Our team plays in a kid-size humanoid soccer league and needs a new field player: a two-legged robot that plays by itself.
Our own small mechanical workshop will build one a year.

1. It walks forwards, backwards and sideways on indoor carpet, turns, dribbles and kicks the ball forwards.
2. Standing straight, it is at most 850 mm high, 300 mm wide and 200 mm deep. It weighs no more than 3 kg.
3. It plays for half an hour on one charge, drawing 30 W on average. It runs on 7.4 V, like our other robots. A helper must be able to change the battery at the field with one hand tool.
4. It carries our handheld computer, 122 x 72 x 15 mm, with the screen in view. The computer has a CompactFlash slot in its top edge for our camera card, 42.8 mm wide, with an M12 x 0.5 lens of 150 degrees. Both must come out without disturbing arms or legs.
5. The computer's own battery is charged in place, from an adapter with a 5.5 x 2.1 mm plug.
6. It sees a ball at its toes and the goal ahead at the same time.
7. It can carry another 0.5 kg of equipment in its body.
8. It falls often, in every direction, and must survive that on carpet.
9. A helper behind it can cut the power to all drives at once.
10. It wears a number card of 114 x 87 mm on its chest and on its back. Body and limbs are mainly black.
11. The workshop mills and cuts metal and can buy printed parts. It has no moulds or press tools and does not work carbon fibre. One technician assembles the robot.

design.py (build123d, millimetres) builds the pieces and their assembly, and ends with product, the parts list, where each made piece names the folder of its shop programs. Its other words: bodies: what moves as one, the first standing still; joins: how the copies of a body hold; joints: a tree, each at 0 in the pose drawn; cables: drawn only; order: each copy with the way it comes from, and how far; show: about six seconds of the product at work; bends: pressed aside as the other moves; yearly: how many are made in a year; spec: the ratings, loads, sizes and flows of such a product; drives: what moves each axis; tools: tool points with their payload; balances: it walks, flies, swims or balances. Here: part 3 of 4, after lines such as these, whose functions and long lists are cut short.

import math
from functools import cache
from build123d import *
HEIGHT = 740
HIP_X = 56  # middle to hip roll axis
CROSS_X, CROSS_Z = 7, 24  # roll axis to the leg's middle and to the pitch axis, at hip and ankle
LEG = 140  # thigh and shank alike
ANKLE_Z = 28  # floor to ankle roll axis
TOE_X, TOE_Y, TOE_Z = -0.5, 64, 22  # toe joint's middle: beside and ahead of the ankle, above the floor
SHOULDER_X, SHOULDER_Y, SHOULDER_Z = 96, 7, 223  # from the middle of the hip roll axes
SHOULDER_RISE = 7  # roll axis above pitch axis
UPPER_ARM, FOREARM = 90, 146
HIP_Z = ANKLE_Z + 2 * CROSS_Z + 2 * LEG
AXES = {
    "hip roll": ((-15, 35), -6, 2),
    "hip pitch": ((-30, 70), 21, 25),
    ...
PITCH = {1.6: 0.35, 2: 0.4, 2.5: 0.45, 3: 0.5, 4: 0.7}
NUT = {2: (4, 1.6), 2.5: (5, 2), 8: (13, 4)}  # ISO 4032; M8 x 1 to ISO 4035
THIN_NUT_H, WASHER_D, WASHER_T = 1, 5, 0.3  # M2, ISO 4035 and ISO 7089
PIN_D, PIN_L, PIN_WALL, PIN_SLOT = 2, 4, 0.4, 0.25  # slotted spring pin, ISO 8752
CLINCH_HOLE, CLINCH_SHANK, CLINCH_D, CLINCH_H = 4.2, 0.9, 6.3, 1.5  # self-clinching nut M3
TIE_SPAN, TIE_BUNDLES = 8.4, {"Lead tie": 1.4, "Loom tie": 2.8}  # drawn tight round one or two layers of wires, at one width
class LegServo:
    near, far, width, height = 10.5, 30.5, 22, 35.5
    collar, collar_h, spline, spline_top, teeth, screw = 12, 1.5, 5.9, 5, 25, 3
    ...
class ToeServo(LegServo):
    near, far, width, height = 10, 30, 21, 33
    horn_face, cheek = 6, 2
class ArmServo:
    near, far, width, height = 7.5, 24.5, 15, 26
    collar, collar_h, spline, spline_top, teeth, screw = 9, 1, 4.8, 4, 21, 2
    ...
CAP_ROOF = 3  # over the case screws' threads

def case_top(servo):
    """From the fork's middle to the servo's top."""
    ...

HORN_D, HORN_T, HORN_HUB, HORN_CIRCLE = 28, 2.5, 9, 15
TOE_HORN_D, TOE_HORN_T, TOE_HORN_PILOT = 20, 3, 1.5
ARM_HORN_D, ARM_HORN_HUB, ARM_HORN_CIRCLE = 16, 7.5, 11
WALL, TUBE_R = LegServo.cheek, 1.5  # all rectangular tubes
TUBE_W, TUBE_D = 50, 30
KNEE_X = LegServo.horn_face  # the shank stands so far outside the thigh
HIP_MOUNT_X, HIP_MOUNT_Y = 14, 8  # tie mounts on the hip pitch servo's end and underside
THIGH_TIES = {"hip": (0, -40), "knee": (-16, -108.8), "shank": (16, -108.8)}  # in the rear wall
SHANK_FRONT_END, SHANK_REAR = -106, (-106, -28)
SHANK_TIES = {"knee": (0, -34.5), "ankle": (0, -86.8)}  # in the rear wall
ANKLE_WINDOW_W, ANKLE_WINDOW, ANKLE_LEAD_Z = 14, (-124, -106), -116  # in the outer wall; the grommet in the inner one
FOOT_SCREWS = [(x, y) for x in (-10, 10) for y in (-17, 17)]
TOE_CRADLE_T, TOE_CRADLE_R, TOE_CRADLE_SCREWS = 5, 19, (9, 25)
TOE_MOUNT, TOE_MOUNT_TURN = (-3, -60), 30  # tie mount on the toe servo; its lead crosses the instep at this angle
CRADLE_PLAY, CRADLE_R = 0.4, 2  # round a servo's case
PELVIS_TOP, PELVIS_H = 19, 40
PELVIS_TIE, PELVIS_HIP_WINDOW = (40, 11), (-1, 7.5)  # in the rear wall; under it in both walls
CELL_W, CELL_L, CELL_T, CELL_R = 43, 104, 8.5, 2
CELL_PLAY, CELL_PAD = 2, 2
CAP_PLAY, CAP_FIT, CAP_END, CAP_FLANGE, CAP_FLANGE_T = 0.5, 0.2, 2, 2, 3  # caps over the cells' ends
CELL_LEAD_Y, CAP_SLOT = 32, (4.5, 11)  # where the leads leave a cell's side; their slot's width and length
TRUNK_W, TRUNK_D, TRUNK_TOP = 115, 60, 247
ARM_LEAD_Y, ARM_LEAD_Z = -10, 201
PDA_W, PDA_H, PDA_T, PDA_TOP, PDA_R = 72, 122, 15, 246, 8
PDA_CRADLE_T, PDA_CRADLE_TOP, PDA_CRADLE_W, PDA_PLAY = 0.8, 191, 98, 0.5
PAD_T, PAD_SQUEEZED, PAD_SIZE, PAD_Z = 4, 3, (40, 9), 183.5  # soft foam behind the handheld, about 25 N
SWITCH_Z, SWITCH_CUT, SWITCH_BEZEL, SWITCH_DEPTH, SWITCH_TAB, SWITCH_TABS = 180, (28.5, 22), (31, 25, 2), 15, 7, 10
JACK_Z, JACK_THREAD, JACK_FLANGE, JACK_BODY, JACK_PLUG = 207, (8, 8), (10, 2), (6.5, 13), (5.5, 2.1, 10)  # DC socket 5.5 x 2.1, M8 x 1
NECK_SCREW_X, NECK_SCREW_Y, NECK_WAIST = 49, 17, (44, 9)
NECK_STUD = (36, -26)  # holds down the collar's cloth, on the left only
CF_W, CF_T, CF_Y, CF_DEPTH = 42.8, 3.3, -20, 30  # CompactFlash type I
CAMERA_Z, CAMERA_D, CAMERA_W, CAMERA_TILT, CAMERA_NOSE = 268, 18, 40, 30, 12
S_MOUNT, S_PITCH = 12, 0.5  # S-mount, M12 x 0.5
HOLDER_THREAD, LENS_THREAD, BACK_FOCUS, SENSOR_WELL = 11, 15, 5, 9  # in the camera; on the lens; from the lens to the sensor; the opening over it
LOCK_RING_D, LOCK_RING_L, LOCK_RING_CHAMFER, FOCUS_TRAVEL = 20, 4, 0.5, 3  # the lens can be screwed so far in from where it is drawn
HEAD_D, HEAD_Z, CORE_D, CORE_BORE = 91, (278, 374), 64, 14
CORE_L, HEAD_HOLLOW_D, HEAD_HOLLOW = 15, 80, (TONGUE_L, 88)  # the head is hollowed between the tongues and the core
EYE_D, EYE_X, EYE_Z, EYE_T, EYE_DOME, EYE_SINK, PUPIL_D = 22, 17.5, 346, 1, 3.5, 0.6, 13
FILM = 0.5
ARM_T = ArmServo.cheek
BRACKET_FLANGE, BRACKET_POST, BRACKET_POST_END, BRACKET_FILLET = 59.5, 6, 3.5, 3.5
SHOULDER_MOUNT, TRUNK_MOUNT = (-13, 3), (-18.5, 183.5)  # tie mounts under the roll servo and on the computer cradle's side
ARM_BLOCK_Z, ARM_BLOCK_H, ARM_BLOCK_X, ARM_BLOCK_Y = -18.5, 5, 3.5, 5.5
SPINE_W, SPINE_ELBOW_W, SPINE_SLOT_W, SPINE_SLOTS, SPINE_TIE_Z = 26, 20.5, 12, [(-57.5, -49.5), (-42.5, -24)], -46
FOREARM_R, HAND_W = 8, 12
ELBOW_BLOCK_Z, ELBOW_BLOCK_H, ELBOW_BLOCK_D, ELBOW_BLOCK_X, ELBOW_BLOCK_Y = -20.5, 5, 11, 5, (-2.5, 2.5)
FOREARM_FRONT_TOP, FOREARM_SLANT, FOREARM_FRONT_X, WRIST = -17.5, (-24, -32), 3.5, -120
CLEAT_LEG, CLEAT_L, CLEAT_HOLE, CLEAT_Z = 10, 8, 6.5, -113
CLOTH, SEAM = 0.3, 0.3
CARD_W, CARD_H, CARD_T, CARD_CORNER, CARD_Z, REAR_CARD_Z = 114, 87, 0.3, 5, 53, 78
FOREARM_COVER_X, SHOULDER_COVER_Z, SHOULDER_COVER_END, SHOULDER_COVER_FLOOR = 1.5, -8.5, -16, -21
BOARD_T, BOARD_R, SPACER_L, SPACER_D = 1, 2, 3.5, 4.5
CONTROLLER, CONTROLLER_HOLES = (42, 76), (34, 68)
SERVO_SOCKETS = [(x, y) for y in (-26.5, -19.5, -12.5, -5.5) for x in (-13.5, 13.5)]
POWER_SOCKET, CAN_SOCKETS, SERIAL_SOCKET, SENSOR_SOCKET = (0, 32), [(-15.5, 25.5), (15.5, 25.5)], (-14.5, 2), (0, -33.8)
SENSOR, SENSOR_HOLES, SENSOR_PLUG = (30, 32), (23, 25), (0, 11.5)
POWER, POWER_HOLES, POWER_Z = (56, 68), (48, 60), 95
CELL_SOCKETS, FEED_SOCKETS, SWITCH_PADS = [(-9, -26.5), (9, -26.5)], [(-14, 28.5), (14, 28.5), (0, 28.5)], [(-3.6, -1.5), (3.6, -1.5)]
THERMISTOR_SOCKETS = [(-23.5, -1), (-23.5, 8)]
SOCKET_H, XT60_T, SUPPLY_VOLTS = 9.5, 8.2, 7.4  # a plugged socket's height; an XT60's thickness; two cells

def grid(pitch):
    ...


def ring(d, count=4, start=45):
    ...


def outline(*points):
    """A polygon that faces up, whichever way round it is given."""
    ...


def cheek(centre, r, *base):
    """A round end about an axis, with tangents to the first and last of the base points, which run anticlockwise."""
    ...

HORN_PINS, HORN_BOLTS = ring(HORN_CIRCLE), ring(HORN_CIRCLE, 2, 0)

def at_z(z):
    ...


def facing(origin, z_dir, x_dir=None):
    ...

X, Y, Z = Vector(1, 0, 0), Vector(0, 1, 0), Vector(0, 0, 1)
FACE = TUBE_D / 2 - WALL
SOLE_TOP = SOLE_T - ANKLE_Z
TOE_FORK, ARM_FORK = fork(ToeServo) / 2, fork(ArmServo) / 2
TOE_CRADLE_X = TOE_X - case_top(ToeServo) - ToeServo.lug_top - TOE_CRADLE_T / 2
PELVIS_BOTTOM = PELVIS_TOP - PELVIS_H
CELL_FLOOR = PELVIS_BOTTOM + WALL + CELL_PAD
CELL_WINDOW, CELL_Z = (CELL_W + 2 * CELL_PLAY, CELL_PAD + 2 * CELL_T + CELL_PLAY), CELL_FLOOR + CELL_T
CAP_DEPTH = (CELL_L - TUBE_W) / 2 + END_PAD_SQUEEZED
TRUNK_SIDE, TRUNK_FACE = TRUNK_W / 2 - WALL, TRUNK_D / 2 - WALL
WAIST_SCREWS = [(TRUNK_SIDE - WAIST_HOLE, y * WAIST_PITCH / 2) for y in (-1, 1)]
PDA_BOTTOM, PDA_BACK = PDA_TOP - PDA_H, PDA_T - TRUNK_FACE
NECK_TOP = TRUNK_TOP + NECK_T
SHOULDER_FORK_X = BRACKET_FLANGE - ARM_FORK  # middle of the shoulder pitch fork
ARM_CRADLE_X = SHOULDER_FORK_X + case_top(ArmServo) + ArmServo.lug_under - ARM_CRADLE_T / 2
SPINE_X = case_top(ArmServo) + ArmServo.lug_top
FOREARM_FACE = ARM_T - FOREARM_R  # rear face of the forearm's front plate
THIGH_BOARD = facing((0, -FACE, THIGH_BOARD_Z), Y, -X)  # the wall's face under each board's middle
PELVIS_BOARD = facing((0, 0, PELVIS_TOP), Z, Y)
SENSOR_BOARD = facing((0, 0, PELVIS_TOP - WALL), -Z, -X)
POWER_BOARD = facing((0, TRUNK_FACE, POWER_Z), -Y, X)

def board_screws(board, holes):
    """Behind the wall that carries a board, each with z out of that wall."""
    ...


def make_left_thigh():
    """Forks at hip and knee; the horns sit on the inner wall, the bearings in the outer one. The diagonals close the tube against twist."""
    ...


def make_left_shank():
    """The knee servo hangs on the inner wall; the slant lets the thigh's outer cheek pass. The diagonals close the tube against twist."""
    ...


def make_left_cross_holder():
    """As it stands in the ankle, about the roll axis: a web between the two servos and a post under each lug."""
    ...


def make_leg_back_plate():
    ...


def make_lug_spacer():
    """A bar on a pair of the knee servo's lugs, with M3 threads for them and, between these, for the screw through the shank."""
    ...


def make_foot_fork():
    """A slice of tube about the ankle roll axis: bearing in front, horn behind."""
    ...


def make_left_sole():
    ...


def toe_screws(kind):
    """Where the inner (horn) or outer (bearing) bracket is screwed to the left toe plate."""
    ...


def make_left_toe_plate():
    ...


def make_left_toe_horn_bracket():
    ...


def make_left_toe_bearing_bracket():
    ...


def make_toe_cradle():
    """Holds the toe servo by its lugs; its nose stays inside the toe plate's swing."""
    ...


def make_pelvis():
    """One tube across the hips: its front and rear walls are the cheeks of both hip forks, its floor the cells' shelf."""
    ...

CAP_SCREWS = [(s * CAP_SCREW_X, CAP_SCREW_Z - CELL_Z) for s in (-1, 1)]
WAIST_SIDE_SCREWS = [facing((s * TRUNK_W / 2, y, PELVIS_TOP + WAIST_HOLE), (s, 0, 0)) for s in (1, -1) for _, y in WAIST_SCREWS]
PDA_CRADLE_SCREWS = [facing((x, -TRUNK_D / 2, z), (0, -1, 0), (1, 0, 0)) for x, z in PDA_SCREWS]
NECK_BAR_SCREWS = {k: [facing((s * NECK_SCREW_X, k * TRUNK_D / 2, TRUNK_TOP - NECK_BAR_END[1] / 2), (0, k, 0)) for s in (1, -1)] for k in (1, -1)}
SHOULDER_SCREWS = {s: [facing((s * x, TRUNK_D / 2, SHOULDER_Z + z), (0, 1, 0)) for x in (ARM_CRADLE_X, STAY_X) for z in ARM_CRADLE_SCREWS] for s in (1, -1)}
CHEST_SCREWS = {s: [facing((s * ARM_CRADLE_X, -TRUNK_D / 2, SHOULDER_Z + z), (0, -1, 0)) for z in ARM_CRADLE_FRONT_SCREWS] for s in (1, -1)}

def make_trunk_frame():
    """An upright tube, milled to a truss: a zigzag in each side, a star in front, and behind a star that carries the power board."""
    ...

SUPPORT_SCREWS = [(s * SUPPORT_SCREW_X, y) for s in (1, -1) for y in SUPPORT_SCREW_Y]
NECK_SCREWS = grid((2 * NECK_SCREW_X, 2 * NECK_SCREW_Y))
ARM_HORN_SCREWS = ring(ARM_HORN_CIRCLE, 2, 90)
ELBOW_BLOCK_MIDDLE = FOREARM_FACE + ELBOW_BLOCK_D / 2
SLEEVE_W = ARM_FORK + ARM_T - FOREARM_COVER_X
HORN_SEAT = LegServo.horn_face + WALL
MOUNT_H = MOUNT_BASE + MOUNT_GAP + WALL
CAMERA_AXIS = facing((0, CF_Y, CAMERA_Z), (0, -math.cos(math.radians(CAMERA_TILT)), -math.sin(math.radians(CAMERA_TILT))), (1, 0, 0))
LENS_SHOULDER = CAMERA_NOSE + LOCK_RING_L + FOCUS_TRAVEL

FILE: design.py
def make_switch():
    """Snaps into its cut-out; z = 0 is the panel's face."""
    (w, h), (bezel_w, bezel_h, bezel_t) = (size - 0.2 for size in SWITCH_CUT), SWITCH_BEZEL
    with BuildPart() as part:
        with BuildSketch():
            RectangleRounded(w, h, CRADLE_R)
        extrude(amount=-SWITCH_DEPTH)
        with BuildSketch():
            RectangleRounded(bezel_w, bezel_h, 1)
        extrude(amount=bezel_t)
        with BuildSketch(Plane.XZ):
            add(outline((-w / 2 + 2, 0), (w / 2 - 2, 0), (w / 2 - 2, 3 * bezel_t), (0, 1.5 * bezel_t), (-w / 2 + 2, 1.5 * bezel_t)))
        extrude(amount=h / 2 - 1, both=True)
        with BuildSketch(Plane.XZ):
            add([outline((s * (w / 2 - 1), -WALL), (s * (w / 2 + 0.6), -WALL), (s * (w / 2 - 1), -SWITCH_DEPTH + 2)) for s in (-1, 1)])
        extrude(amount=h / 4, both=True)
        with BuildSketch(at_z(-SWITCH_DEPTH)):
            with Locations((-SWITCH_TABS / 2, 0), (SWITCH_TABS / 2, 0)):
                Rectangle(0.8, 6.3)  # 6.3 mm blade terminals
        extrude(amount=-SWITCH_TAB)
    return part.part


SIDES = {"left": 1, "right": -1}
FRAME, HINGES = {"trunk": Location()}, {}


def hinge(side, joint, on, moves, at, axis):
    angle = AXES[joint][1 if side == "left" else 2]
    on, moves = on if on == "trunk" else f"{side} {on}", f"{side} {moves}"
    FRAME[moves] = FRAME[on] * Pos(at) * Location((0, 0, 0), axis, angle)
    HINGES[f"{side} {joint}"] = {"on": on, "moves": moves, "at": at, "axis": axis, "range": [end - angle for end in AXES[joint][0]], "angle": angle}


for side, s in SIDES.items():
    hinge(side, "hip roll", "trunk", "hip", (s * HIP_X, 0, 0), -s * Y)
    hinge(side, "hip pitch", "hip", "thigh", (s * CROSS_X, 0, -CROSS_Z), -X)
    hinge(side, "knee", "thigh", "shank", (0, 0, -LEG), X)
    hinge(side, "ankle pitch", "shank", "ankle", (s * KNEE_X, 0, -LEG), -X)
    hinge(side, "ankle roll", "ankle", "foot", (-s * CROSS_X, 0, -CROSS_Z), -s * Y)
    hinge(side, "toe", "foot", "toe", (s * TOE_X, -TOE_Y, TOE_Z - ANKLE_Z), -X)
    hinge(side, "shoulder pitch", "trunk", "shoulder", (s * SHOULDER_X, SHOULDER_Y, SHOULDER_Z), -X)
    hinge(side, "shoulder roll", "shoulder", "upper arm", (0, 0, SHOULDER_RISE), -s * Y)
    hinge(side, "elbow", "upper arm", "forearm", (0, 0, -UPPER_ARM), -X)
STANCE = Pos(0, 0, ANKLE_Z) * FRAME["left foot"].inverse()
FRAME = {body: STANCE * frame for body, frame in FRAME.items()}


def point(body, at):
    return (FRAME[body] * Pos(at)).position


def way(body, direction):
    return point(body, direction) - FRAME[body].position


# ================================================================ where the pieces go, and in what order
PLACES, BODIES, JOINS, DRIVES, LEAD, TIES, TYING = {}, {body: [] for body in FRAME}, [], [], {}, {}, []
CLEAR_OF_ALL = 150  # a move that leaves the work altogether


def put(piece, body, at=Location()):
    """One more copy of a piece on a body; gives the copy's name."""
    PLACES.setdefault(piece, []).append(FRAME[body] * at)
    BODIES[body].append(name := f"{piece}-{len(PLACES[piece])}")
    return name


def up(copy):
    """The way that a copy's own z points."""
    piece, _, number = copy.rpartition("-")
    return Plane(PLACES[piece][int(number) - 1]).z_dir


def step(copies, *moves):
    """Puts copies in: from one direction, or along moves that lead from their place outward."""
    entry = {"put": [copies] if isinstance(copies, str) else list(copies)}
    if len(moves) == 1:
        entry |= {"from": list(moves[0].normalized()), "travel": CLEAR_OF_ALL}
    elif moves:
        entry["path"] = [list(move) for move in moves]
    return entry


def group(name, steps, *moves):
    """Built aside, then put in as one."""
    return [{"group": name, "steps": steps}, step(f"@{name}", *moves)]


def screws(piece, body, places):
    """Screws or nuts that are driven along their own axes, all from one side."""
    names = [put(piece, body, at) for at in places]
    return step(names, up(names[0]))


def wrap(piece, body, at, *onto):
    """Cloth that is laid round or over a link."""
    name = put(piece, body, at)
    JOINS.extend([name, other, "glue"] for other in onto)  # double-sided tape, which peels off for repairs
    return name, {"put": [name], "in_place": "wound"}


def tie(side, name, body, on, at, out, along, head, piece="Lead tie"):
    """A cable tie round a bar of a copy. The wires run along the face that looks out; places and ways are the left side's."""
    at, out, along, head = (Vector(SIDES[side] * v.X, v.Y, v.Z) for v in map(Vector, (at, out, along, head)))
    copy = put(piece, body, facing(at, out, head))
    JOINS.append([copy, on, "tie"])
    TYING.append({"put": [copy], "in_place": "tied"})
    TIES[side, name] = (body, at, out, along)


def mounted_tie(side, name, body, on, at, out, along, head, piece="Lead tie"):
    """A cable tie on a mount; gives the step that sticks the mount on."""
    mount = put("Tie mount", body, facing(*(Vector(SIDES[side] * v.X, v.Y, v.Z) for v in map(Vector, (at, out, head)))))
    JOINS.append([mount, on, "glue"])
    tie(side, name, body, mount, Vector(at) + out * MOUNT_H, out, along, head, piece)
    return step(mount, up(mount))


# Stall torque and lasting torque in N m, degrees a second. The lasting torque is taken as a third of the stall torque, as usual for hobby servos
SERVOS = {"Leg": (LegServo, 2, 0.67, 300), "Toe": (ToeServo, 1.85, 0.62, 350), "Arm": (ArmServo, 0.64, 0.21, 350)}


class Joint:
    """One servo with its back plate, horn and rear bearing. The horn points to horn_way, the servo's short end to end_way; the fork is open to open_way."""

    def __init__(self, name, kind, horn_way, end_way, case_moves=False, shift=(0, 0, 0), open_way=-Y):
        self.name, self.kind, self.open_way, self.extras, hinged = name, kind, open_way, [], HINGES[name]
        self.servo, stall, lasting, speed = SERVOS[kind]
        self.bolts = [(y, x) for x, y in HORN_BOLTS] if end_way == Z else HORN_BOLTS  # level, whichever way the servo lies
        self.size = "Arm" if kind == "Arm" else "Leg"
        seat = Pos(shift) * facing(horn_way * case_top(self.servo), horn_way, end_way)
        ends = [(hinged["on"], Pos(hinged["at"]) * seat), (hinged["moves"], seat)]
        (self.body, self.at), (self.fork_body, self.fork_at) = ends[::-1] if case_moves else ends
        self.case, self.output = put(f"{kind} servo case", self.body, self.at), put(f"{kind} servo output", self.fork_body, self.fork_at)
        self.axis, self.back = up(self.case), -self.servo.height - self.servo.boss - self.servo.bearing_w
        self.outer = put(f"{self.size} bearing outer ring", self.fork_body, self.fork_at * Pos(0, 0, self.back))
        self.inner = put(f"{self.size} bearing inner ring", self.body, self.at * Pos(0, 0, self.back))
        self.horn = put(f"{kind} horn", self.fork_body, self.fork_at)
        DRIVES.append({"joint": name, "by": [self.case, self.output], "rated": lasting, "peak": stall, "speed": speed, "brake": False})
        LEAD[name] = (self.body, (self.at * Pos(self.servo.near, 0, self.servo.lead - self.servo.height)).position, end_way)

    def plated(self, plate=None):
        """The back plate, under case screws that reach the servo's cap as its own did."""
        s, back = self.servo, self.at * facing((0, 0, -self.servo.height), -Z, X)
        return [step(put(plate or f"{self.size} back plate", self.body, back), -self.axis),
                screws(f"{self.size} case screw", self.body, [back * Pos(x, y, s.plate) for x, y in s.case_screws])]

    def unit(self, *moves):
        """Before the servo goes in, it gets its back plate and what else sits on it."""
        return group(f"{self.name} servo", [step([self.case, self.output]), *self.plated(), *self.extras], *moves)

    def pinned_horn(self, cheek):
        """Spring pins through horn and cheek pass the torque without play. Two bolts hold the horn on; their nuts slide in beside the cheek."""
        s, body, at, top = self.servo, self.fork_body, self.fork_at, HORN_SEAT + HORN_T
        pins = [put("Spring pin", body, at * Pos(x, y, s.horn_face) * Rot(Z=math.degrees(math.atan2(y, x)))) for x, y in HORN_PINS]
        JOINS.extend([pin, other, "press"] for pin in pins for other in (self.horn, cheek))
        steps = [step(self.horn, self.axis), screws("Spline screw", body, [at * Pos(0, 0, HORN_SEAT)]), step(pins, self.axis)]
        for x, y in self.bolts:
            behind = ((at * Pos(x, y)).position - at.position).dot(self.open_way) < -1
            aside = way(body, -self.open_way if behind else self.open_way) * (HORN_D / 2 + NUT[2][0])
            steps.append(step(put("Thin nut", body, at * facing((x, y, s.horn_face), -Z, X)), aside, self.axis * CLEAR_OF_ALL))
        return [*steps, screws("Washer", body, [at * Pos(x, y, top) for x, y in self.bolts]),
                screws("Long pan screw", body, [at * Pos(x, y, top + WASHER_T) for x, y in self.bolts])]

    def lugs(self, z, flipped=False):
        return [self.at * facing((x, y, z), -Z if flipped else Z, X) for x in self.servo.lug_x for y in self.servo.lug_y]

    def horn_side(self):
        s, body, at = self.servo, self.fork_body, self.fork_at
        places = [at * Pos(x, y, s.horn_face + s.cheek) for x, y in (ring(HORN_CIRCLE) if self.kind == "Toe" else ARM_HORN_SCREWS)]
        return [screws("Pan screw", body, places + [at * Pos(0, 0, s.horn_face)] * (self.kind == "Arm"))]

    def pivot(self, cheek):
        """The bearing goes in last, from outside and with retaining compound, until its flange lies on the cheek; the pivot screw follows at once."""
        JOINS.append([self.outer, cheek, "glue"])
        return [step([self.outer, self.inner], -self.axis), screws(f"{self.size} pivot screw", self.body, [self.at * facing((0, 0, self.back), -Z)])]

    def close(self, cheek):
        return [*(self.pinned_horn(cheek) if self.kind == "Leg" else self.horn_side()), *self.pivot(cheek)]


def cross_block(side, body, at, roll, pitch, *moves):
    stack = (point(pitch.body, pitch.at.position) - point(roll.body, roll.at.position)).dot(way(body, Z))
    away = way(body, Z) * math.copysign(1, stack)
    steps = [step(put(f"{side.title()} cross holder", body, at))]
    for joint, toward in ((roll, -away), (pitch, away)):
        steps += [*joint.unit(toward), screws("Lug screw", body, joint.lugs(LegServo.lug_top))]
    return group(f"{body} block", steps, *moves)


def mounted_board(piece, body, at, holes, *moves, sunk=True):
    """A board on four spacers, with screws and nuts; sunk screws come from behind the wall."""
    board = put(piece, body, at * Pos(0, 0, SPACER_L))
    spacers = [put("Board spacer", body, at * Pos(x, y)) for x, y in grid(holes)]
    above, behind = [at * Pos(x, y, SPACER_L + BOARD_T) for x, y in grid(holes)], board_screws(at, holes)
    screw, heads, nuts = ("Sunk board screw", behind, above) if sunk else ("Board screw", above, behind)
    return [*group(f"{board} on spacers", [step(board), step(spacers, -up(board))], *(moves or [up(board)])), screws(screw, body, heads), screws("M2 nut", body, nuts)]

def leg(side, s, pelvis):
    """The steps that build a leg from the foot up, those that hang it in the pelvis, and those that dress it."""
    hip, thigh, shank, ankle, foot, toe = (f"{side} {link}" for link in ("hip", "thigh", "shank", "ankle", "foot", "toe"))
    hand, inward = side.title(), -s * X
    hip_roll = Joint(f"{side} hip roll", "Leg", -Y, inward, case_moves=True, open_way=-Z)
    hip_pitch = Joint(f"{side} hip pitch", "Leg", inward, -Y)
    knee = Joint(f"{side} knee", "Leg", inward, Z, case_moves=True)
    ankle_pitch = Joint(f"{side} ankle pitch", "Leg", inward, Y, case_moves=True)
    ankle_roll = Joint(f"{side} ankle roll", "Leg", Y, inward, open_way=X)
    toe_joint = Joint(f"{side} toe", "Toe", inward, -Y)
    instep = Vector(-1, 0, 0).rotate(Axis.Z, -TOE_MOUNT_TURN)
    toe_joint.extras = [mounted_tie(side, "toe", foot, toe_joint.case, (*TOE_MOUNT, TOE_Z - ANKLE_Z + ToeServo.width / 2), Z, instep, Z.cross(-instep))]
    hip_pitch.extras = [mounted_tie(side, "hip rear", hip, hip_pitch.case, (HIP_MOUNT_X, LegServo.far, -CROSS_Z), Y, -Z, X, "Loom tie"),
                        mounted_tie(side, "hip underside", hip, hip_pitch.case, (HIP_MOUNT_X, HIP_MOUNT_Y, -CROSS_Z - LegServo.width / 2), -Z, -Y, -X, "Loom tie")]

    foot_fork, below = put("Foot fork", foot), lambda x, y, z: facing((s * x, y, z), -Z)
    horn_bracket, bearing_bracket = put(f"{hand} toe horn bracket", toe), put(f"{hand} toe bearing bracket", toe)
    toe_steps = [
        step(put("Toe cradle", foot, Pos(s * TOE_CRADLE_X, -TOE_Y, TOE_Z - ANKLE_Z))), *toe_joint.unit(way(foot, Z)),
        screws("Lug screw", foot, toe_joint.lugs(ToeServo.lug_under, True)),
        step(toe_joint.horn, toe_joint.axis), screws("Spline screw", toe, [toe_joint.fork_at * Pos(0, 0, ToeServo.horn_face)]),
        step(horn_bracket, toe_joint.axis), *toe_joint.horn_side(),
        step(put(f"{hand} toe plate", toe, Pos(0, 0, -TOE_Z)), -way(toe, Z)), screws("Sunk screw", toe, [below(x, y, -TOE_Z) for x, y in toe_screws("horn")]),
        step(bearing_bracket, -toe_joint.axis), screws("Sunk screw", toe, [below(x, y, -TOE_Z) for x, y in toe_screws("bearing")]), *toe_joint.pivot(bearing_bracket)]
    foot_steps = [
        step(put(f"{hand} sole", foot, Pos(0, 0, -ANKLE_Z))), step(foot_fork, way(foot, Z)),
        screws("Sole screw", foot, [below(x, y, -ANKLE_Z) for x, y in FOOT_SCREWS]),
        step([put("M2.5 nut", foot, Pos(x, y, SOLE_TOP + WALL)) for x, y in FOOT_SCREWS], way(foot, Z)),
        *cross_block(side, ankle, Pos(-s * CROSS_X, 0, -CROSS_Z), ankle_roll, ankle_pitch, way(foot, Z)), *ankle_roll.close(foot_fork),
        *group(f"{toe} drive", toe_steps, -way(foot, Y)),
        screws("Sole screw", foot, [below(TOE_CRADLE_X, y - TOE_Y, -ANKLE_Z) for y in TOE_CRADLE_SCREWS])]

    shank_tube, thigh_tube = put(f"{hand} shank", shank, Pos(s * KNEE_X, 0, 0)), put(f"{hand} thigh", thigh)
    knee.extras = [step([put("Lug spacer", shank, knee.at * Pos(x, 0, LegServo.lug_top)) for x in LegServo.lug_x], knee.axis),
                   screws("Lug screw", shank, knee.lugs(LegServo.lug_under, True))]
    grommet = put("Grommet", shank, facing((s * (KNEE_X - TUBE_W / 2), 0, ANKLE_LEAD_Z), inward))
    JOINS.append([grommet, shank_tube, "snap"])
    tie(side, "pelvis", "trunk", pelvis, (PELVIS_TIE[0], TUBE_W / 2, PELVIS_TIE[1]), Y, -Z, X, "Loom tie")
    for name, (x, z) in THIGH_TIES.items():
        tie(side, f"thigh {name}", thigh, thigh_tube, (x, FACE, z), -Y, Z, -X if x > 0 else X, "Loom tie" if name == "hip" else "Lead tie")
    for name, (x, z) in SHANK_TIES.items():
        tie(side, f"shank {name}", shank, shank_tube, (KNEE_X + x, FACE, z), -Y, Z, X)
    shank_steps = [step(shank_tube), *knee.unit(-knee.axis * (LegServo.spline_top + 0.5), way(shank, Z) * CLEAR_OF_ALL),
                   screws("Knee screw", shank, [knee.at * Pos(x, 0, WALL) for x in LegServo.lug_x]), step(grommet, up(grommet))]
    thigh_steps = [step(thigh_tube), *mounted_board("Controller board", thigh, THIGH_BOARD, CONTROLLER_HOLES, way(thigh, Z))]
    steps = [*foot_steps, *group(f"{shank} link", shank_steps, way(shank, Z)), *ankle_pitch.close(shank_tube),
             *group(f"{thigh} link", thigh_steps, way(thigh, Z)), *knee.close(thigh_tube),
             *cross_block(side, hip, Rot(X=180), hip_roll, hip_pitch, way(thigh, Z)), *hip_pitch.close(thigh_tube)]

    _, thigh_cover = wrap("Thigh cover", thigh, Location(), thigh_tube)
    cover, shank_cover = wrap(f"{hand} shank cover", shank, Pos(s * KNEE_X, 0, 0), shank_tube)
    _, sock = wrap("Sock band", shank, Pos(s * KNEE_X, 0, SHANK_FRONT_END), cover)
    return [*group(f"{side} leg", steps, -way("trunk", Z)), *hip_roll.close(pelvis)], [thigh_cover, shank_cover, sock]


def arm(side, s):
    """The steps that build an arm from the shoulder outward and lower it into the trunk, and those that dress it."""
    shoulder, upper, fore = (f"{side} {link}" for link in ("shoulder", "upper arm", "forearm"))
    hand, outward = side.title(), s * X
    pitch = Joint(f"{side} shoulder pitch", "Arm", outward, Z, shift=(s * (SHOULDER_FORK_X - SHOULDER_X), 0, 0))
    roll = Joint(f"{side} shoulder roll", "Arm", -Y, outward)
    elbow = Joint(f"{side} elbow", "Arm", outward, -Z)
    lengthwise = lambda x: facing((s * x - ARM_T / 2, 0, 0), X, Y)  # a flat plate across x, its middle at x

    bracket = put(f"{hand} shoulder bracket", shoulder)
    pitch_steps = [step(put("Shoulder cradle", "trunk", Pos(s * ARM_CRADLE_X, SHOULDER_Y, SHOULDER_Z))), step([pitch.case, pitch.output], pitch.axis),
                   screws("Long pan screw", "trunk", pitch.lugs(ArmServo.lug_top)), *pitch.plated(f"{hand} shoulder stay"), step(pitch.horn, pitch.axis)]
    roll.extras = [mounted_tie(side, "shoulder", shoulder, roll.case, (*SHOULDER_MOUNT, SHOULDER_RISE - ArmServo.width / 2), -Z, -X, -Y)]
    shoulder_steps = [*pitch_steps, step(bracket, way(shoulder, Z)), *pitch.close(bracket),
                      *roll.unit(-way(shoulder, Z)), screws("Long pan screw", shoulder, roll.lugs(ArmServo.lug_top)), step(roll.horn, roll.axis)]

    front, rear = facing((0, -ARM_FORK, 0), -Y, X), facing((0, ARM_FORK, 0), Y, -X)
    sunk = lambda at: screws("Long sunk screw", upper, [at * Pos(x, ARM_BLOCK_Z, ARM_T) for x in (-ARM_BLOCK_X, ARM_BLOCK_X)])
    ends = lambda k: screws("Long pan screw", fore, [facing((k * (ARM_FORK + ARM_T), y, ELBOW_BLOCK_Z), k * X) for y in ELBOW_BLOCK_Y])
    cheek, blade, plate = put("Forearm cheek", fore, facing(-outward * ARM_FORK, -outward, -s * Y)), put("Forearm blade", fore, lengthwise(ARM_FORK + ARM_T / 2)), \
        put("Forearm front", fore, facing((0, FOREARM_FACE - ARM_T * (s < 0), 0), -s * Y, outward))
    wrist = facing((s * ARM_FORK, FOREARM_FACE, CLEAT_Z), Y, -outward)
    spine = put("Arm spine", upper, lengthwise(SPINE_X + ARM_T / 2))
    tie(side, "upper arm", upper, spine, (SPINE_X + ARM_T - WALL, 0, SPINE_TIE_Z), -X, Z, -Y, "Loom tie")
    upper_steps = [
        step(spine),
        step(put("Arm block", upper, Pos(0, 0, ARM_BLOCK_Z) * Rot(Z=s * 90)), -elbow.axis),
        screws("Long pan screw", upper, [facing((s * (SPINE_X + ARM_T), y, ARM_BLOCK_Z), outward) for y in (-ARM_BLOCK_Y, ARM_BLOCK_Y)]),
        *elbow.unit(-elbow.axis), screws("Long pan screw", upper, elbow.lugs(ArmServo.lug_top + ARM_T)),
        step([put("M2 nut", upper, at) for at in elbow.lugs(ArmServo.lug_under, True)], -elbow.axis),
        step(elbow.horn, elbow.axis), step(blade, elbow.axis), *elbow.horn_side(),
        step(put("Elbow block", fore, Pos(0, ELBOW_BLOCK_MIDDLE, ELBOW_BLOCK_Z)), -elbow.axis), ends(s),
        step(cheek, -elbow.axis), ends(-s), *elbow.pivot(cheek),
        step(plate, -way(fore, Y)),
        screws("Long pan screw", fore, [facing((x, -FOREARM_R, ELBOW_BLOCK_Z), -Y) for x in (-ELBOW_BLOCK_X, ELBOW_BLOCK_X)]),
        step(put("Wrist cleat", fore, wrist), way(fore, Y)), screws("Short pan screw", fore, [wrist * Pos(CLEAT_HOLE, 0, ARM_T)]),
        screws("Short pan screw", fore, [wrist * facing((ARM_T, 0, CLEAT_HOLE), X)]),
        step(put("Arm horn cheek", upper, front), roll.axis), sunk(front)]
    bearing_cheek = put("Arm bearing cheek", upper, rear)
    steps = [*shoulder_steps, *group(f"{upper} link", upper_steps, roll.axis), *roll.horn_side(),
             step(bearing_cheek, -roll.axis), sunk(rear), *roll.pivot(bearing_cheek)]

    sleeve_x = s * (FOREARM_COVER_X + SLEEVE_W / 2)
    _, shoulder_cover = wrap("Shoulder cover", shoulder, Rot(Z=0 if s > 0 else 180) * Pos(BRACKET_FLANGE - SHOULDER_X, 0, 0), bracket)
    _, arm_cover = wrap(f"{hand} arm cover", upper, Location(), elbow.case)
    cover, forearm_cover = wrap("Forearm cover", fore, Pos(sleeve_x, 0, WRIST), blade, plate)
    _, cuff = wrap("Cuff", fore, Pos(sleeve_x, 0, WRIST), cover)
    return [*group(f"{side} arm", steps, way("trunk", Z)), *[screws("Long sunk screw", "trunk", places[s]) for places in (SHOULDER_SCREWS, CHEST_SCREWS)]], [shoulder_cover, arm_cover, forearm_cover, cuff]


def head():
    """The steps that plug in the camera and set neck and head over it. With four bare screws undone they lift off again, and free camera and handheld."""
    top, ahead = way("trunk", Z), -way("trunk", Y)
    plate, supports = put("Neck plate", "trunk", Pos(0, 0, TRUNK_TOP)), [put(f"{side.title()} neck support", "trunk", Pos(0, 0, NECK_TOP)) for side in SIDES]
    neck = [step(plate), step(supports, top), screws("Tapping screw", "trunk", [facing((x, y, TRUNK_TOP), -Z) for x, y in SUPPORT_SCREWS])]
    camera, lock_ring = put("Camera", "trunk"), put("Lens lock ring", "trunk", CAMERA_AXIS * Pos(0, 0, CAMERA_NOSE))
    lens = put("Wide lens", "trunk", CAMERA_AXIS * Pos(0, 0, LENS_SHOULDER))
    core, skull = put("Head core", "trunk", Pos(0, 0, HEIGHT - HIP_Z - CORE_L)), put("Head", "trunk", Pos(0, 0, HEAD_Z[0]))
    face = [step(skull), step(core, top), step([put("Nose", "trunk"), put("Mouth", "trunk")], ahead)]
    for s in SIDES.values():
        at = Rot(Z=s * math.degrees(math.asin(2 * EYE_X / HEAD_D))) * facing((0, EYE_SINK - HEAD_D / 2, EYE_Z), -Y, X)
        eye = [put("Eye", "trunk", at), put("Pupil", "trunk", at * Pos(0, 2 * FILM + 1 + (PUPIL_D - EYE_D) / 2, EYE_T)), put("Eye dome", "trunk", at * Pos(0, 0, EYE_T))]
        face.append(step(eye, up(eye[0])))
        JOINS.append([eye[0], skull, "glue"])
    JOINS.extend([a, b, "glue"] for a, b in [(skull, core), ("Nose-1", skull), ("Mouth-1", skull), *((skull, support) for support in supports)])
    JOINS.append([camera, "Handheld-1", "press"])  # held by the card slot's 50 contacts, and pulls out
    neck += [wrap("Collar cover", "trunk", Location(), plate)[1], screws("Board screw", "trunk", [facing((*NECK_STUD, TRUNK_TOP), -Z)]),
             screws("M2 nut", "trunk", [Pos(*NECK_STUD, NECK_TOP + CLOTH)]), *group("head", face, top)]
    return [*group("camera", [step(camera), *group("lens", [step(lens), step(lock_ring, -up(lens))], up(lens))], top),
            *group("neck", neck, top), screws("Neck screw", "trunk", [Pos(x, y, NECK_TOP) for x, y in NECK_SCREWS])]


def cell_cap(at):
    """The steps that close one end of the cells' tunnel."""
    cap, pads = put("Cell cap", "trunk", at), {put("Cell end pad", "trunk", at * Pos(0, 0, CAP_DEPTH - CELL_PAD)): -1}
    pads[put("Bumper", "trunk", at * Pos(0, 0, CAP_DEPTH + CAP_END))] = 1
    JOINS.extend([pad, cap, "glue"] for pad in pads)
    return [*group(f"{cap} padded", [step(cap), *[step(pad, up(cap) * k) for pad, k in pads.items()]], up(cap)), screws("Cap screw", "trunk", [at * Pos(x, y, CAP_FLANGE_T) for x, y in CAP_SCREWS])]


def robot():
    top, ahead = way("trunk", Z), -way("trunk", Y)
    pelvis, frame = put("Pelvis", "trunk"), put("Trunk frame", "trunk")
    legs, arms = [leg(side, s, pelvis) for side, s in SIDES.items()], [arm(side, s) for side, s in SIDES.items()]
    cap_seats = [facing((0, k * TUBE_W / 2, CELL_Z), k * Y, -k * X) for k in (-1, 1)]
    clinched = [[put("Clinch nut", "trunk", at * facing((x, y, -WALL), -Z)) for x, y in CAP_SCREWS] for at in cap_seats]
    JOINS.extend([nut, pelvis, "press"] for pair in clinched for nut in pair)
    ribs = [put("Pelvis rib", "trunk", facing((s * CELL_WINDOW[0] / 2, 0, PELVIS_BOTTOM + WALL), s * X, s * Y)) for s in SIDES.values()]
    JOINS.extend([rib, pelvis, "glue"] for rib in ribs)  # epoxy only keeps it in place; the tube's four walls take its load
    order = [
        step(pelvis), *[step(pair, up(pair[0]) * CLINCH_D, way("trunk", X) * CLEAR_OF_ALL) for pair in clinched],
        *mounted_board("Sensor board", "trunk", SENSOR_BOARD, SENSOR_HOLES, way("trunk", X)), *[step(rib, up(rib)) for rib in ribs],
        *mounted_board("Arm board", "trunk", PELVIS_BOARD, CONTROLLER_HOLES, sunk=False),
        step([put("Waist angle", "trunk", Rot(Z=turn) * Pos(TRUNK_SIDE, 0, PELVIS_TOP)) for turn in (0, 180)], top),
        screws("Waist screw", "trunk", [facing((s * x, y, PELVIS_TOP - WALL), -Z) for s in SIDES.values() for x, y in WAIST_SCREWS])]

    cradle, pad = put("Computer cradle", "trunk"), put("Computer pad", "trunk", facing((0, PDA_BACK + PAD_SQUEEZED, PAD_Z), -Y, X))
    switch = put("Power switch", "trunk", facing((0, TRUNK_D / 2, SWITCH_Z), Y, X))
    charge = facing((0, TRUNK_D / 2, JACK_Z), Y, X)
    grommets = [put("Grommet", "trunk", facing((s * TRUNK_W / 2, ARM_LEAD_Y, ARM_LEAD_Z), s * X)) for s in SIDES.values()]
    JOINS.extend([[pad, cradle, "glue"], *([name, frame, "snap"] for name in (switch, *grommets))])
    mounts = [mounted_tie(side, "trunk", "trunk", cradle, (PDA_W / 2 + PDA_PLAY + PDA_CRADLE_T, *TRUNK_MOUNT), X, -Z, Y) for side in SIDES]
    trunk = [step(frame), *mounted_board("Power board", "trunk", POWER_BOARD, POWER_HOLES, -top),
             *group("cradle", [step(cradle), step(pad, ahead), *mounts], top), screws("Sunk screw", "trunk", PDA_CRADLE_SCREWS),
             step([put("M2 nut", "trunk", at * facing((0, 0, -WALL - PDA_CRADLE_T), -Z)) for at in PDA_CRADLE_SCREWS], -ahead * 3 * NUT[2][1], top * CLEAR_OF_ALL),
             *[step(name, up(name)) for name in (switch, *grommets, put("Charge socket", "trunk", charge))],
             step(put("Socket nut", "trunk", charge * facing((0, 0, -WALL), -Z)), ahead * JACK_BODY[1], top * CLEAR_OF_ALL)]
    order += [*group("trunk frame", trunk, top), screws("Sunk screw", "trunk", WAIST_SIDE_SCREWS[:2]), screws("Sunk screw", "trunk", WAIST_SIDE_SCREWS[2:])]
    order += [entry for steps, _ in legs + arms for entry in steps]
    order += [step([put("Neck bar", "trunk", Pos(s * NECK_SCREW_X, 0, TRUNK_TOP)) for s in SIDES.values()], top),
              *[screws("Long sunk screw", "trunk", places) for places in NECK_BAR_SCREWS.values()]]
    handheld, screen, ribbon = put("Handheld", "trunk"), put("Handheld screen", "trunk"), put("Pull ribbon", "trunk")
    JOINS.extend([name, handheld, "glue"] for name in (screen, ribbon))
    order += [*group("handheld", [step([handheld, screen]), step(ribbon, -ahead)], top), *head()]

    cell_pad = put("Cell pad", "trunk", Pos(0, 0, PELVIS_BOTTOM + WALL))
    cells = [put("Cell", "trunk", Pos(0, 0, CELL_FLOOR + k * CELL_T)) for k in range(2)]
    JOINS.append([cell_pad, pelvis, "glue"])
    cover, trunk_cover = wrap("Trunk cover", "trunk", Location(), frame)
    aprons, cards = [put("Apron", "trunk"), put("Rear apron", "trunk", Rot(Z=180))], \
        [put("Number card", "trunk", facing((0, k * (TRUNK_D / 2 + CLOTH), z + CARD_H / 2), k * Y, X)) for k, z in ((-1, CARD_Z), (1, REAR_CARD_Z))]
    JOINS.extend([name, cover, "glue"] for name in aprons + cards)  # taped
    order += [step(cell_pad, -ahead), *cell_cap(cap_seats[0]), *[step(cell, -ahead) for cell in cells], *cell_cap(cap_seats[1]), *TYING, trunk_cover,
              *[entry for _, steps in legs + arms for entry in steps],
              step([aprons[0], cards[0]], ahead), step([aprons[1], cards[1]], -ahead), wrap("Belt", "trunk", Pos(0, 0, PELVIS_TOP + 1), cover, *aprons)[1]]
    return order


ORDER = robot()


# ================================================================ cables
# Rail           Source                                         Load
# 7.4 V, 25 A    two cells in series on XT60 plugs and 2.5 mm2, 4 A in play, 15 A in a kick; the cells give 30 A lasting, and the fuses open before that
#                25 A fuse, 40 A power switch
#                two feeds of 1.5 mm2 on XT30, 10 A fuses       each thigh board: hip roll and pitch, knee, ankle pitch and roll (2.5 A stalled), toe (2.3 A)
#                one feed of 1.5 mm2 on XT30, 4 A fuse          arm board on the pelvis: shoulder pitch and roll, elbow, left and right (1 A stalled)
#                a resettable fuse at each servo socket         one servo, by a 3 A plug and a lead of 0.35 mm2
# 5 V, 0.2 A     regulator on each thigh and arm board          controller, CAN and RS232 drivers; from the arm board the attitude sensor
# 3.7 V          the handheld's own battery                     handheld and camera
# 5 V, 2 A       its mains adapter, at the socket on the back   the handheld's charging input, by a two-core lead
# The resettable fuses hold a servo's lasting current, pass its peak for a stride, and cut off a jammed one:
# they hold 1.1 A in the legs (1.5 A at the hips) and 0.35 A in the arms, and trip at twice that.
# The power board's buzzer warns of a flat cell and, by the cells' thermistors, of a hot one.
# Each thermistor's lead has a plug in line behind the hatch, just before it turns up to the board.
# Each servo has its driver inside; its flat lead carries supply, ground, the pulse and, in the legs, the potentiometer's wiper to an A/D input.
# The boards share a CAN pair, ended with 120 ohms in the thighs; the handheld reaches the arm board by RS232.
# Each joint has its own service loop between two cable ties, or between a tie and the servo's own bush. It passes near the axis, so that it twists more than it bends:
#   mm of wire in the loop / the most that the joint's range asks: hip roll 60 / 51, hip pitch 100 / 50, knee 93 / 67 (its own servo's lead 68 / 59),
#   ankle pitch 91 / 67, ankle roll and toe 152 / 130, shoulder pitch 90 / 67, shoulder roll 81 / 62. Grommets line the holes in trunk and shanks.
# There are no brakes or fans. The power switch on the back is the stop: it cuts all drives.
LEAD_D, FEED_D, MAIN_D, BUS_D, BEND = 1.4, 2.4, 3.2, 2, 3.4  # flat servo lead, 1.5 mm2, 2.5 mm2, twisted pair; bend radius in diameters
RED, BLACK, ORANGE, WHITE, GREEN = "#c41e1e plastic", "black plastic", "#e8611c plastic", "white plastic", "#1e8a3c plastic"
KNEE_LANE, WAIST_LANE = FACE - LEAD_D / 2, TUBE_W / 2 + 2.5  # behind the knee servo; between pelvis and rear cover
CELL_LANE, THERMISTOR_LANE, THERMISTOR_Y = (39, 29.5), (27.5, 24.5), 26.5  # beside the rear cell cap and above it
# in a plane under the handheld, which can so rise out of the trunk with its leads plugged
SERIAL_LOOP, CHARGE_LOOP, CHARGE_LANE = [(0, 62), (13, 62), (13, 116), (26, 116), (26, 50)], [(-8, 55), (-21, 55), (-21, 114)], (-12, -7)
CABLES = []


def cable(d, finishes, corners):
    """Wires side by side along straights with round bends. A corner is (body, point), and may add the way that the wires lie apart."""
    for k, finish in enumerate(finishes):
        apart = d * (k - (len(finishes) - 1) / 2)
        at = [point(body, Vector(where) + (across[0] if across else X) * apart) for body, where, *across in corners]
        runs = [b - a for a, b in zip(at, at[1:])]
        through = [[corners[0][0], at[0], runs[0]]]
        for (body, *_), corner, before, after in zip(corners[1:], at[1:], runs, runs[1:]):
            back = max(BEND * d * math.tan(math.radians(before.get_angle(after)) / 2), d)
            through += [[body, corner - before.normalized() * back, before], [body, corner + after.normalized() * back, after]]
        through.append([corners[-1][0], at[-1], runs[-1]])
        CABLES.append({"d": d, "finish": finish, "through": [[body, list(p), list(run.normalized())] for body, p, run in through]})


def socket(body, board, at, rise=6, across=X):
    """The last two corners of a cable: above a board's socket, and in it."""
    return [(body, (board * Pos(*at, SPACER_L + BOARD_T + SOCKET_H + z)).position, across) for z in (rise, 0)]


def from_servo(joint, straight=5.5, across=X):
    """The first two corners of a servo's lead."""
    body, at, heading = LEAD[joint]
    return [(body, at, across), (body, at + heading * straight, across)]


def tied(side, name, before, after, across, d=LEAD_D, layer=0):
    """The two corners of a straight run through a cable tie."""
    body, at, out, along = TIES[side, name]
    return [(body, at + out * (d / 2 + layer * d) + along * k, across) for k in (-before, after)]


def beside(corners, offset):
    """The corners of a lead that lies so far from the middle of its loom."""
    return [(body, Vector(at) + across * offset, across) for body, at, across in corners]


def corners_of(s):
    """Makes corners, and the ways that wires lie apart, from the left side's."""
    return lambda body, x, y, z, across=X: (body, (s * x, y, z), Vector(s * across.X, across.Y, across.Z))


def wire_hip(side, s):
    """Feed and bus cross the roll axis behind its bearing. Under the pitch servo they cross the fork, and hang in the thigh as a loop that rolls."""
    hip, thigh, on, out = f"{side} hip", f"{side} thigh", corners_of(s), s * X
    plug = lambda column: socket(thigh, THIGH_BOARD, SERVO_SOCKETS[6 + (s * column < 0)])
    roll_loop = lambda d: [*tied(side, "pelvis", 25, 10, out, d), on(hip, 2, 40, 4, Z), *tied(side, "hip rear", 17, 16.5, out, d)]
    under = lambda d, layer=0: tied(side, "hip underside", 12, 11, out, d, layer)
    pitch_loop = lambda d, layer=0: [on(thigh, -20, 6, -22, -Y), on(thigh, -20, 6, -61, -Y), *tied(side, "thigh hip", 21, 10, out, d, layer)]
    down_hip = lambda d: [*roll_loop(d), under(d)[1], *pitch_loop(d)]
    cable(FEED_D, [RED, BLACK], [*socket("trunk", POWER_BOARD, FEED_SOCKETS[s > 0], 18)[::-1], on("trunk", 40, 6, 123, Y), on("trunk", 40, 6, 62),
                                 *beside(down_hip(FEED_D), -1.8), socket(thigh, THIGH_BOARD, POWER_SOCKET, across=out)[1]])
    cable(BUS_D, [GREEN], [*socket("trunk", PELVIS_BOARD, CAN_SOCKETS[s < 0], 30)[::-1], on("trunk", 42, 10, 56), *beside(down_hip(BUS_D), 1.6),
                           *socket(thigh, THIGH_BOARD, CAN_SOCKETS[s < 0], 8)])
    cable(LEAD_D, [BLACK], [*from_servo(f"{side} hip roll", 6), on(hip, -14, 19, -14), on(hip, -13.6, 21, -36.5),
                            *beside([*under(LEAD_D), *pitch_loop(LEAD_D)], 3.4), on(thigh, -8, 8, -30), on(thigh, -10, 8, -50), *plug(-1)])
    cable(LEAD_D, [BLACK], [*from_servo(f"{side} hip pitch", 7), on(hip, 20.3, -13, -41), *beside(pitch_loop(LEAD_D, 1), 3.4), on(thigh, 14, 9, -30), *plug(1)])


def wire_leg(side, s):
    """The leads of toe and ankle bow round the ankle's horn into the shank's grommet. At the knee they cross the fork behind the servo."""
    thigh, shank, ankle, foot = (f"{side} {link}" for link in ("thigh", "shank", "ankle", "foot"))
    on, out = corners_of(s), s * X
    plug = lambda row, column: socket(thigh, THIGH_BOARD, SERVO_SOCKETS[2 * row + (s * column < 0)], 8, out)
    ankle_loop = [on(ankle, -39, -9, -6, Y), on(shank, -35, 0, ANKLE_LEAD_Z, Y), on(shank, -8, 0, ANKLE_LEAD_Z, Y)]
    knee_loop = [tied(side, "shank ankle", 10, 0, out)[0], tied(side, "shank knee", 0, 14, out + Z)[1], on(shank, -12, KNEE_LANE, -20.5, X + Z), on(shank, -12, KNEE_LANE, 9, X - Z),
                 tied(side, "thigh shank", 10.5, 0, out - Z)[0], tied(side, "thigh shank", 0, 7, out)[1]]
    cable(LEAD_D, [WHITE, RED, WHITE], [*from_servo(f"{side} knee", 6.5, Y), on(shank, 6, 10, 17.5, Z), on(thigh, -5, -9, 21.5 - LEG, Z), on(thigh, -17, -7, 25 - LEG, Z),
                                        *tied(side, "thigh knee", 7.5, 7, out), *plug(0, -1)])
    cable(LEAD_D, [BLACK], [*from_servo(f"{side} ankle pitch", 6.5), on(ankle, 19, 13, 15), on(shank, 0, 9, 21 - LEG), on(shank, 0, -8, -107),
                            *beside(knee_loop, 2.8), on(thigh, 19, 10, -93), *plug(1, 1)])
    cable(LEAD_D, [WHITE], [*from_servo(f"{side} ankle roll", 19), *beside(ankle_loop, 2.1), *beside(knee_loop, -2.8), *plug(1, -1)])
    cable(LEAD_D, [BLACK, ORANGE, RED], [*from_servo(f"{side} toe", 6.5), on(foot, 12, -80.5, 9), *tied(side, "toe", 11, 11, Z.cross(TIES[side, "toe"][3]) * -s), on(foot, -16, -32, 9),
                                         *beside(ankle_loop, -0.7), *knee_loop, *plug(0, 1)])


def wire_arm(side, s):
    """The elbow's lead has a loop in the upper arm for the roll. With the roll servo's lead it is tied near the pitch axis, and hangs in a loop under the shoulder."""
    shoulder, upper, on = f"{side} shoulder", f"{side} upper arm", corners_of(s)
    plug = lambda row: socket("trunk", PELVIS_BOARD, SERVO_SOCKETS[2 * row + (s > 0)], 12 + 4 * row)
    pitch_loop = lambda sag: [*tied(side, "shoulder", 14, 6.3, Y), on("trunk", 77, 4, 195 - sag, Y), on("trunk", 69.5, -5, 190 - sag, Y),
                              on("trunk", 63.5, ARM_LEAD_Y, ARM_LEAD_Z, Y), on("trunk", 50, ARM_LEAD_Y, ARM_LEAD_Z, Y), *tied(side, "trunk", 15, 70, Y)]
    roll_loop = [*tied(side, "upper arm", 8, 8, Y, layer=0.5), on(upper, -9, 11, -34), on(upper, -9.5, -13.5, -28), on(upper, -9.5, -13.5, -10.5)]
    cable(LEAD_D, [BLACK], [*from_servo(f"{side} shoulder pitch", 5), on("trunk", 32, -3, 235.5), on("trunk", 32, -3, 80), *plug(0)])
    cable(LEAD_D, [RED, RED, BLACK], [*from_servo(f"{side} shoulder roll", 5, Y), on(shoulder, 12.5, 9, -3, Y), *beside(pitch_loop(0), 2.1), *plug(1)])
    cable(LEAD_D, [RED, ORANGE, BLACK], [*from_servo(f"{side} elbow", 5), on(upper, -10, 9.7, -102.5), on(upper, -10, 9.3, -59), *roll_loop, *beside(pitch_loop(3), -2.1), *plug(2)])


for side, s in SIDES.items():
    wire_hip(side, s)
    wire_leg(side, s)
    wire_arm(side, s)
    on, cell_z, contact = corners_of(s), CELL_Z + s * CELL_T / 2, (POWER_BOARD * Pos(*CELL_SOCKETS[s > 0], SPACER_L + BOARD_T + XT60_T / 2)).position
    cable(MAIN_D, [RED, BLACK], [on("trunk", CELL_W / 2, CELL_LEAD_Y, cell_z, Y), on("trunk", CELL_LANE[0], CELL_LEAD_Y, cell_z, Y), on("trunk", CELL_LANE[1], WAIST_LANE, 18),
                                 on("trunk", CELL_LANE[1], WAIST_LANE, 36), ("trunk", (contact.X, contact.Y, 48)), ("trunk", contact)])
    cable(LEAD_D, [WHITE], [*[on("trunk", x, THERMISTOR_Y, z) for x, z in zip((CELL_W / 2, *THERMISTOR_LANE), (cell_z, cell_z, 26))], on("trunk", 20, 8, 56),
                            *socket("trunk", POWER_BOARD, THERMISTOR_SOCKETS[s < 0], 16)])
    cable(MAIN_D, [RED], [("trunk", (POWER_BOARD * Pos(*SWITCH_PADS[s > 0], SPACER_L + BOARD_T)).position), ("trunk", (s * SWITCH_TABS / 2, 0, POWER_Z + SWITCH_PADS[0][1])),
                          ("trunk", (s * SWITCH_TABS / 2, -5, SWITCH_Z)), ("trunk", (s * SWITCH_TABS / 2, TRUNK_D / 2 - SWITCH_DEPTH - SWITCH_TAB, SWITCH_Z))])
cable(FEED_D, [RED, BLACK], [*socket("trunk", POWER_BOARD, FEED_SOCKETS[2], 16)[::-1], ("trunk", (0, -2, 68)), *socket("trunk", PELVIS_BOARD, POWER_SOCKET, 22)])
under_handheld = lambda loop: [("trunk", (x, CF_Y, z), Y) for x, z in [(loop[0][0], PDA_BOTTOM), *loop]]
cable(LEAD_D, [BLACK, WHITE, GREEN], [*under_handheld(SERIAL_LOOP), *socket("trunk", PELVIS_BOARD, SERIAL_SOCKET, 15, Y)])
cable(LEAD_D, [RED, BLACK], [*under_handheld(CHARGE_LOOP), ("trunk", (*CHARGE_LANE, CHARGE_LOOP[-1][1])), ("trunk", (*CHARGE_LANE, JACK_Z)),
                             *[("trunk", (0, y, JACK_Z)) for y in (0, TRUNK_D / 2 - JACK_BODY[1])]])
cable(LEAD_D, [WHITE], [("trunk", (0, SENSOR[1] / 2, 10.5)), ("trunk", (0, WAIST_LANE + 1, 10.5)), ("trunk", (0, WAIST_LANE + 1, 44)), *socket("trunk", PELVIS_BOARD, SENSOR_SOCKET, 12)])


# ================================================================ the product
ALUMINIUM, SHEET, HARD_SHEET, LAMINATE, GREY_ANODISED = "aluminium 6063-T6", "aluminium 5052-H32", "aluminium 7075-T6", "phenolic laminate", "#38383c anodised"
BAR, BLACK_ANODISED, BLACK_CLOTH, WHITE_CLOTH = "aluminium 6061-T6", "#1c1c1e anodised", "#101012 plastic", "#eeeef2 plastic"
MADE = {
    (ALUMINIUM, "aluminium"): ["Left thigh", "Right thigh", "Left shank", "Right shank", "Foot fork", "Waist angle", "Wrist cleat",
                               "Left toe horn bracket", "Left toe bearing bracket", "Right toe horn bracket", "Right toe bearing bracket"],
    (ALUMINIUM, BLACK_ANODISED): ["Pelvis", "Trunk frame"],
    (BAR, "aluminium"): ["Leg back plate", "Arm back plate", "Lug spacer", "Left shoulder bracket", "Right shoulder bracket", "Shoulder cradle",
                         "Left shoulder stay", "Right shoulder stay", "Neck bar", "Pelvis rib"],
    (BAR, BLACK_ANODISED): ["Left cross holder", "Right cross holder", "Toe cradle", "Lens lock ring", "Neck plate", "Arm block", "Elbow block"],
    (SHEET, "aluminium"): ["Computer cradle"],
    (HARD_SHEET, GREY_ANODISED): ["Left sole", "Right sole", "Left toe plate", "Right toe plate"],
    (BAR, GREY_ANODISED): ["Arm spine", "Forearm blade", "Forearm front"],
    (LAMINATE, "#38383c plastic"): ["Arm horn cheek", "Arm bearing cheek", "Forearm cheek"],
    ("acetal (POM)", "black plastic"): ["Board spacer"],
    ("PA12", "#d4d6dc plastic"): ["Left neck support", "Right neck support"],
    ("PA12", "black plastic"): ["Cell cap"],
    ("foam", "#a2a0a2 plastic"): ["Head"],
    ("foam", "#6c665e plastic"): ["Head core", "Computer pad", "Cell pad", "Cell end pad", "Bumper"],
    ("fabric", BLACK_CLOTH): ["Trunk cover", "Collar cover", "Apron", "Rear apron", "Thigh cover", "Left shank cover", "Right shank cover", "Shoulder cover",
                              "Left arm cover", "Right arm cover", "Forearm cover", "Pull ribbon", "Nose"],
    ("fabric", WHITE_CLOTH): ["Belt", "Sock band", "Cuff"],
    ("fabric", "#ff2d8f plastic"): ["Mouth"],
    ("card", "#9fdca6 plastic"): ["Number card"],
    ("FR4", "green plastic"): ["Controller board", "Arm board", "Sensor board", "Power board"],
}
SCREWS = {"Short pan screw": ("ISO7045", 2, 4), "Pan screw": ("ISO7045", 2, 5), "Long pan screw": ("ISO7045", 2, 6), "Neck screw": ("ISO7045", 2.5, 6),
          "Leg case screw": ("ISO7045", 2, 30), "Arm case screw": ("ISO7045", 1.6, 22), "Cap screw": ("ISO7380", 3, 6),
          "Spline screw": ("ISO7380", 3, 6), "Lug screw": ("ISO7380", 3, 8), "Knee screw": ("ISO7380", 3, 8), "Waist screw": ("ISO7380", 3, 5),
          "Leg pivot screw": ("ISO7380", 4, 8), "Arm pivot screw": ("ISO7380", 3, 6), "Sunk screw": ("ISO10642", 2, 5), "Long sunk screw": ("ISO10642", 2, 6),
          "Sole screw": ("ISO10642", 2.5, 6), "Board screw": ("ISO7045", 2, 8), "Sunk board screw": ("ISO10642", 2, 8), "Tapping screw": ("TAPPING", 2.2, 6.5)}


def thread(d, start, end, male=False, pitch=None):
    return {"male": male, "d": d, "pitch": pitch or PITCH[d], "from": list(start), "to": list(end)}


def bought(name, material, finish, grams, threads=()):
    return {"bought": name, "material": material, "finish": finish, "grams": grams} | ({"threads": list(threads)} if threads else {})

def pieces():
    found = {name: {"folder": name.lower().replace(" ", "_"), "material": material, "finish": finish} for (material, finish), names in MADE.items() for name in names}
    found |= {name: {"bought": f"TAPPING {d}x{length}" if kind == "TAPPING" else f"{kind} M{d}x{length}"} for name, (kind, d, length) in SCREWS.items()}
    for name, grams in (("Leg case screw", 0.67), ("Arm case screw", 0.32)):  # longer than ISO 7045 lists them
        _, d, length = SCREWS[name]
        found[name] = bought(f"servo case screw, pan head, M{d} x {length}", "steel", "zinc steel", grams, [thread(d, (0, 0, 0), (0, 0, -length), True)])
    found["Lens lock ring"]["threads"] = [thread(S_MOUNT, (0, 0, 0), (0, 0, LOCK_RING_L), False, S_PITCH)]
    found |= {f"M{d} nut": {"bought": f"ISO4032 M{d}"} for d in (2, 2.5)}
    found |= {"Thin nut": {"bought": "ISO4035 M2"}, "Washer": {"bought": "ISO7089 M2"}}
    found["Spring pin"] = bought(f"slotted spring pin ISO 8752 {PIN_D} x {PIN_L}, heavy duty, 2.82 kN", "spring steel", "oiled spring steel", 0.06) | {"flexible": True}
    found |= {name: bought("cable tie 2.5 x 100, nylon, 80 N", "pa66", "black plastic", 0.2) | {"flexible": True} for name in TIE_BUNDLES}  # grams with the tail cut off
    found["Tie mount"] = bought("cable tie mount 13 x 13, self-adhesive", "pa66", "black plastic", 0.3)
    found |= {"Clinch nut": {"bought": "CLINCH M3"}, "Charge socket": {"bought": "JACK 5.5x2.1"}, "Socket nut": {"bought": "ISO4035 M8x1"}}
    for kind, grams, amps in (("Leg", 85, 2.5), ("Toe", 66, 2.3), ("Arm", 28, 1)):
        s, torque, *_ = SERVOS[kind]
        name = f"hobby servo {grams} g, digital, metal gears, 180 deg, {torque} N m, 7.4 V, {amps} A"
        found[f"{kind} servo case"] = bought(name, "pa6, glass-filled", "#26262c plastic", grams - 1,
                                             [thread(s.case_thread, (x, y, s.cap), (x, y, -CAP_ROOF)) for x, y in s.case_screws])
        found[f"{kind} servo output"] = bought(name, "steel", "steel", 1, [thread(s.screw, (0, 0, s.spline_top), (0, 0, -1.5))])
    tapped = lambda s, t, points: [thread(2, (x, y, s.horn_face), (x, y, s.horn_face - t)) for x, y in points]
    found["Leg horn"] = bought("servo horn, disc 28, 25-tooth spline", "pa6, glass-filled", "white plastic", 2.2)
    found["Toe horn"] = bought("servo horn, disc 20, 25-tooth spline", "aluminium", BLACK_ANODISED, 2.5, tapped(ToeServo, TOE_HORN_T, ring(HORN_CIRCLE)))
    found["Arm horn"] = bought("servo horn, disc 16, 21-tooth spline", "aluminium", "#c8703a paint", 1.3, tapped(ArmServo, HORN_T, ring(ARM_HORN_CIRCLE, 4, 0)))
    for size, name, grams in (("Leg", "flanged ball bearing MF104ZZ 4 x 10 x 4", (1.1, 0.4)), ("Arm", "flanged ball bearing MF83ZZ 3 x 8 x 3", (0.5, 0.2))):
        found |= {f"{size} bearing {which} ring": bought(name, "bearing steel 100Cr6", "steel", g) for which, g in zip(("outer", "inner"), grams)}
    handheld, eye = "handheld computer 122 x 72 x 15, 520 MHz, wireless LAN, with its own 6 Wh battery", "toy eye 22 mm, self-adhesive"
    holder = [(CAMERA_AXIS * Pos(0, 0, CAMERA_NOSE + z)).position for z in (0, -HOLDER_THREAD)]
    return found | {
        "Handheld": bought(handheld, "ABS", "#b4b4c4 paint", 158), "Handheld screen": bought(handheld, "glass", "#66757a plastic", 12),
        "Camera": bought("CompactFlash camera 1.3 megapixel, M12 mount", "ABS", "black plastic", 22, [thread(S_MOUNT, *holder, False, S_PITCH)]),
        "Wide lens": bought("ultra-wide lens 150 deg, M12 x 0.5", "glass", "#08080a plastic", 12, [thread(S_MOUNT, (0, 0, 0), (0, 0, -LENS_THREAD), True, S_PITCH)]),
        "Eye": bought(eye, "PS", "white plastic", 0.3), "Pupil": bought(eye, "PS", "black plastic", 0.1), "Eye dome": bought(eye, "PET", "clear", 0.2),
        "Cell": bought("lithium polymer cell 3.7 V 2.8 Ah, 30 A lasting, 40 A for 10 s, with protection, thermistor and XT60 plug", "lithium polymer", "aluminium", 77),
        "Grommet": bought("rubber grommet for a 14 mm hole, 14 x 10, 1.5 mm panel", "rubber", "black rubber", 1.06) | {"flexible": True},
        "Power switch": bought("rocker switch 31 x 25, 1-pole, 40 A 12 V DC", "PA6", "black plastic", 12)}


def posed(seconds, **angles):
    names = {f"{side[0]}_{joint.replace(' ', '_')}": f"{side} {joint}" for side in SIDES for joint in AXES}
    return {"move": {names[key]: angle - HINGES[names[key]]["angle"] for key, angle in angles.items()}, "seconds": seconds}


SHOW = [
    posed(0.8, r_hip_pitch=5, r_knee=100, r_toe=40, l_shoulder_pitch=-25, r_shoulder_pitch=35, l_shoulder_roll=35, r_shoulder_roll=10, r_elbow=45),
    posed(0.5, r_hip_pitch=45, r_knee=80, r_ankle_pitch=25, r_toe=20, l_shoulder_pitch=-10, r_shoulder_pitch=-15, r_elbow=20),
    posed(0.4, r_hip_pitch=46, r_knee=30, r_ankle_pitch=5, r_toe=0, l_shoulder_pitch=-30, r_shoulder_pitch=-65, l_elbow=25, r_elbow=5),
    posed(0.8, r_hip_pitch=42, r_knee=65, r_ankle_pitch=30, r_hip_roll=10, r_ankle_roll=-18, l_shoulder_pitch=-15, r_shoulder_pitch=-15, l_shoulder_roll=70, l_elbow=10),
    posed(0.8, r_hip_pitch=25, r_knee=16, r_ankle_pitch=9, r_hip_roll=6, r_ankle_roll=-15, l_shoulder_roll=5, r_shoulder_roll=5),
    posed(0.9, l_hip_pitch=62, l_knee=80, l_ankle_pitch=30, l_toe=45, l_hip_roll=8, l_ankle_roll=0, r_shoulder_pitch=40, l_shoulder_pitch=-20, r_elbow=50),
    posed(0.9, **{f"l_{joint.replace(' ', '_')}": left for joint, (_, left, _) in AXES.items()}, r_shoulder_pitch=10, r_elbow=10),
    posed(0.7, l_shoulder_roll=85, r_shoulder_roll=85, l_elbow=95, r_elbow=95, r_hip_pitch=45, r_knee=75, r_ankle_pitch=20),
    {"move": {name: 0 for name in HINGES}, "seconds": 0.8},
]


def copies(piece, shape):
    return [place * shape for place in PLACES[piece]]


if __name__ == "__main__":
    assembly = Compound(children=[
        *copies("Pelvis", make_pelvis()),  # Pelvis
        *copies("Trunk frame", make_trunk_frame()),  # Trunk frame
        *copies("Foot fork", make_foot_fork()),  # Foot fork
        *copies("Left toe horn bracket", make_left_toe_horn_bracket()),  # Left toe horn bracket
        *copies("Left toe bearing bracket", make_left_toe_bearing_bracket()),  # Left toe bearing bracket
        *copies("Toe cradle", make_toe_cradle()),  # Toe cradle
        *copies("Leg back plate", make_leg_back_plate()),  # Leg back plate
        *copies("Left toe plate", make_left_toe_plate()),  # Left toe plate
        *copies("Left sole", make_left_sole()),  # Left sole
        *copies("Left cross holder", make_left_cross_holder()),  # Left cross holder
        *copies("Left shank", make_left_shank()),  # Left shank
        *copies("Left thigh", make_left_thigh()),  # Left thigh
        *copies("Lug spacer", make_lug_spacer()),  # Lug spacer
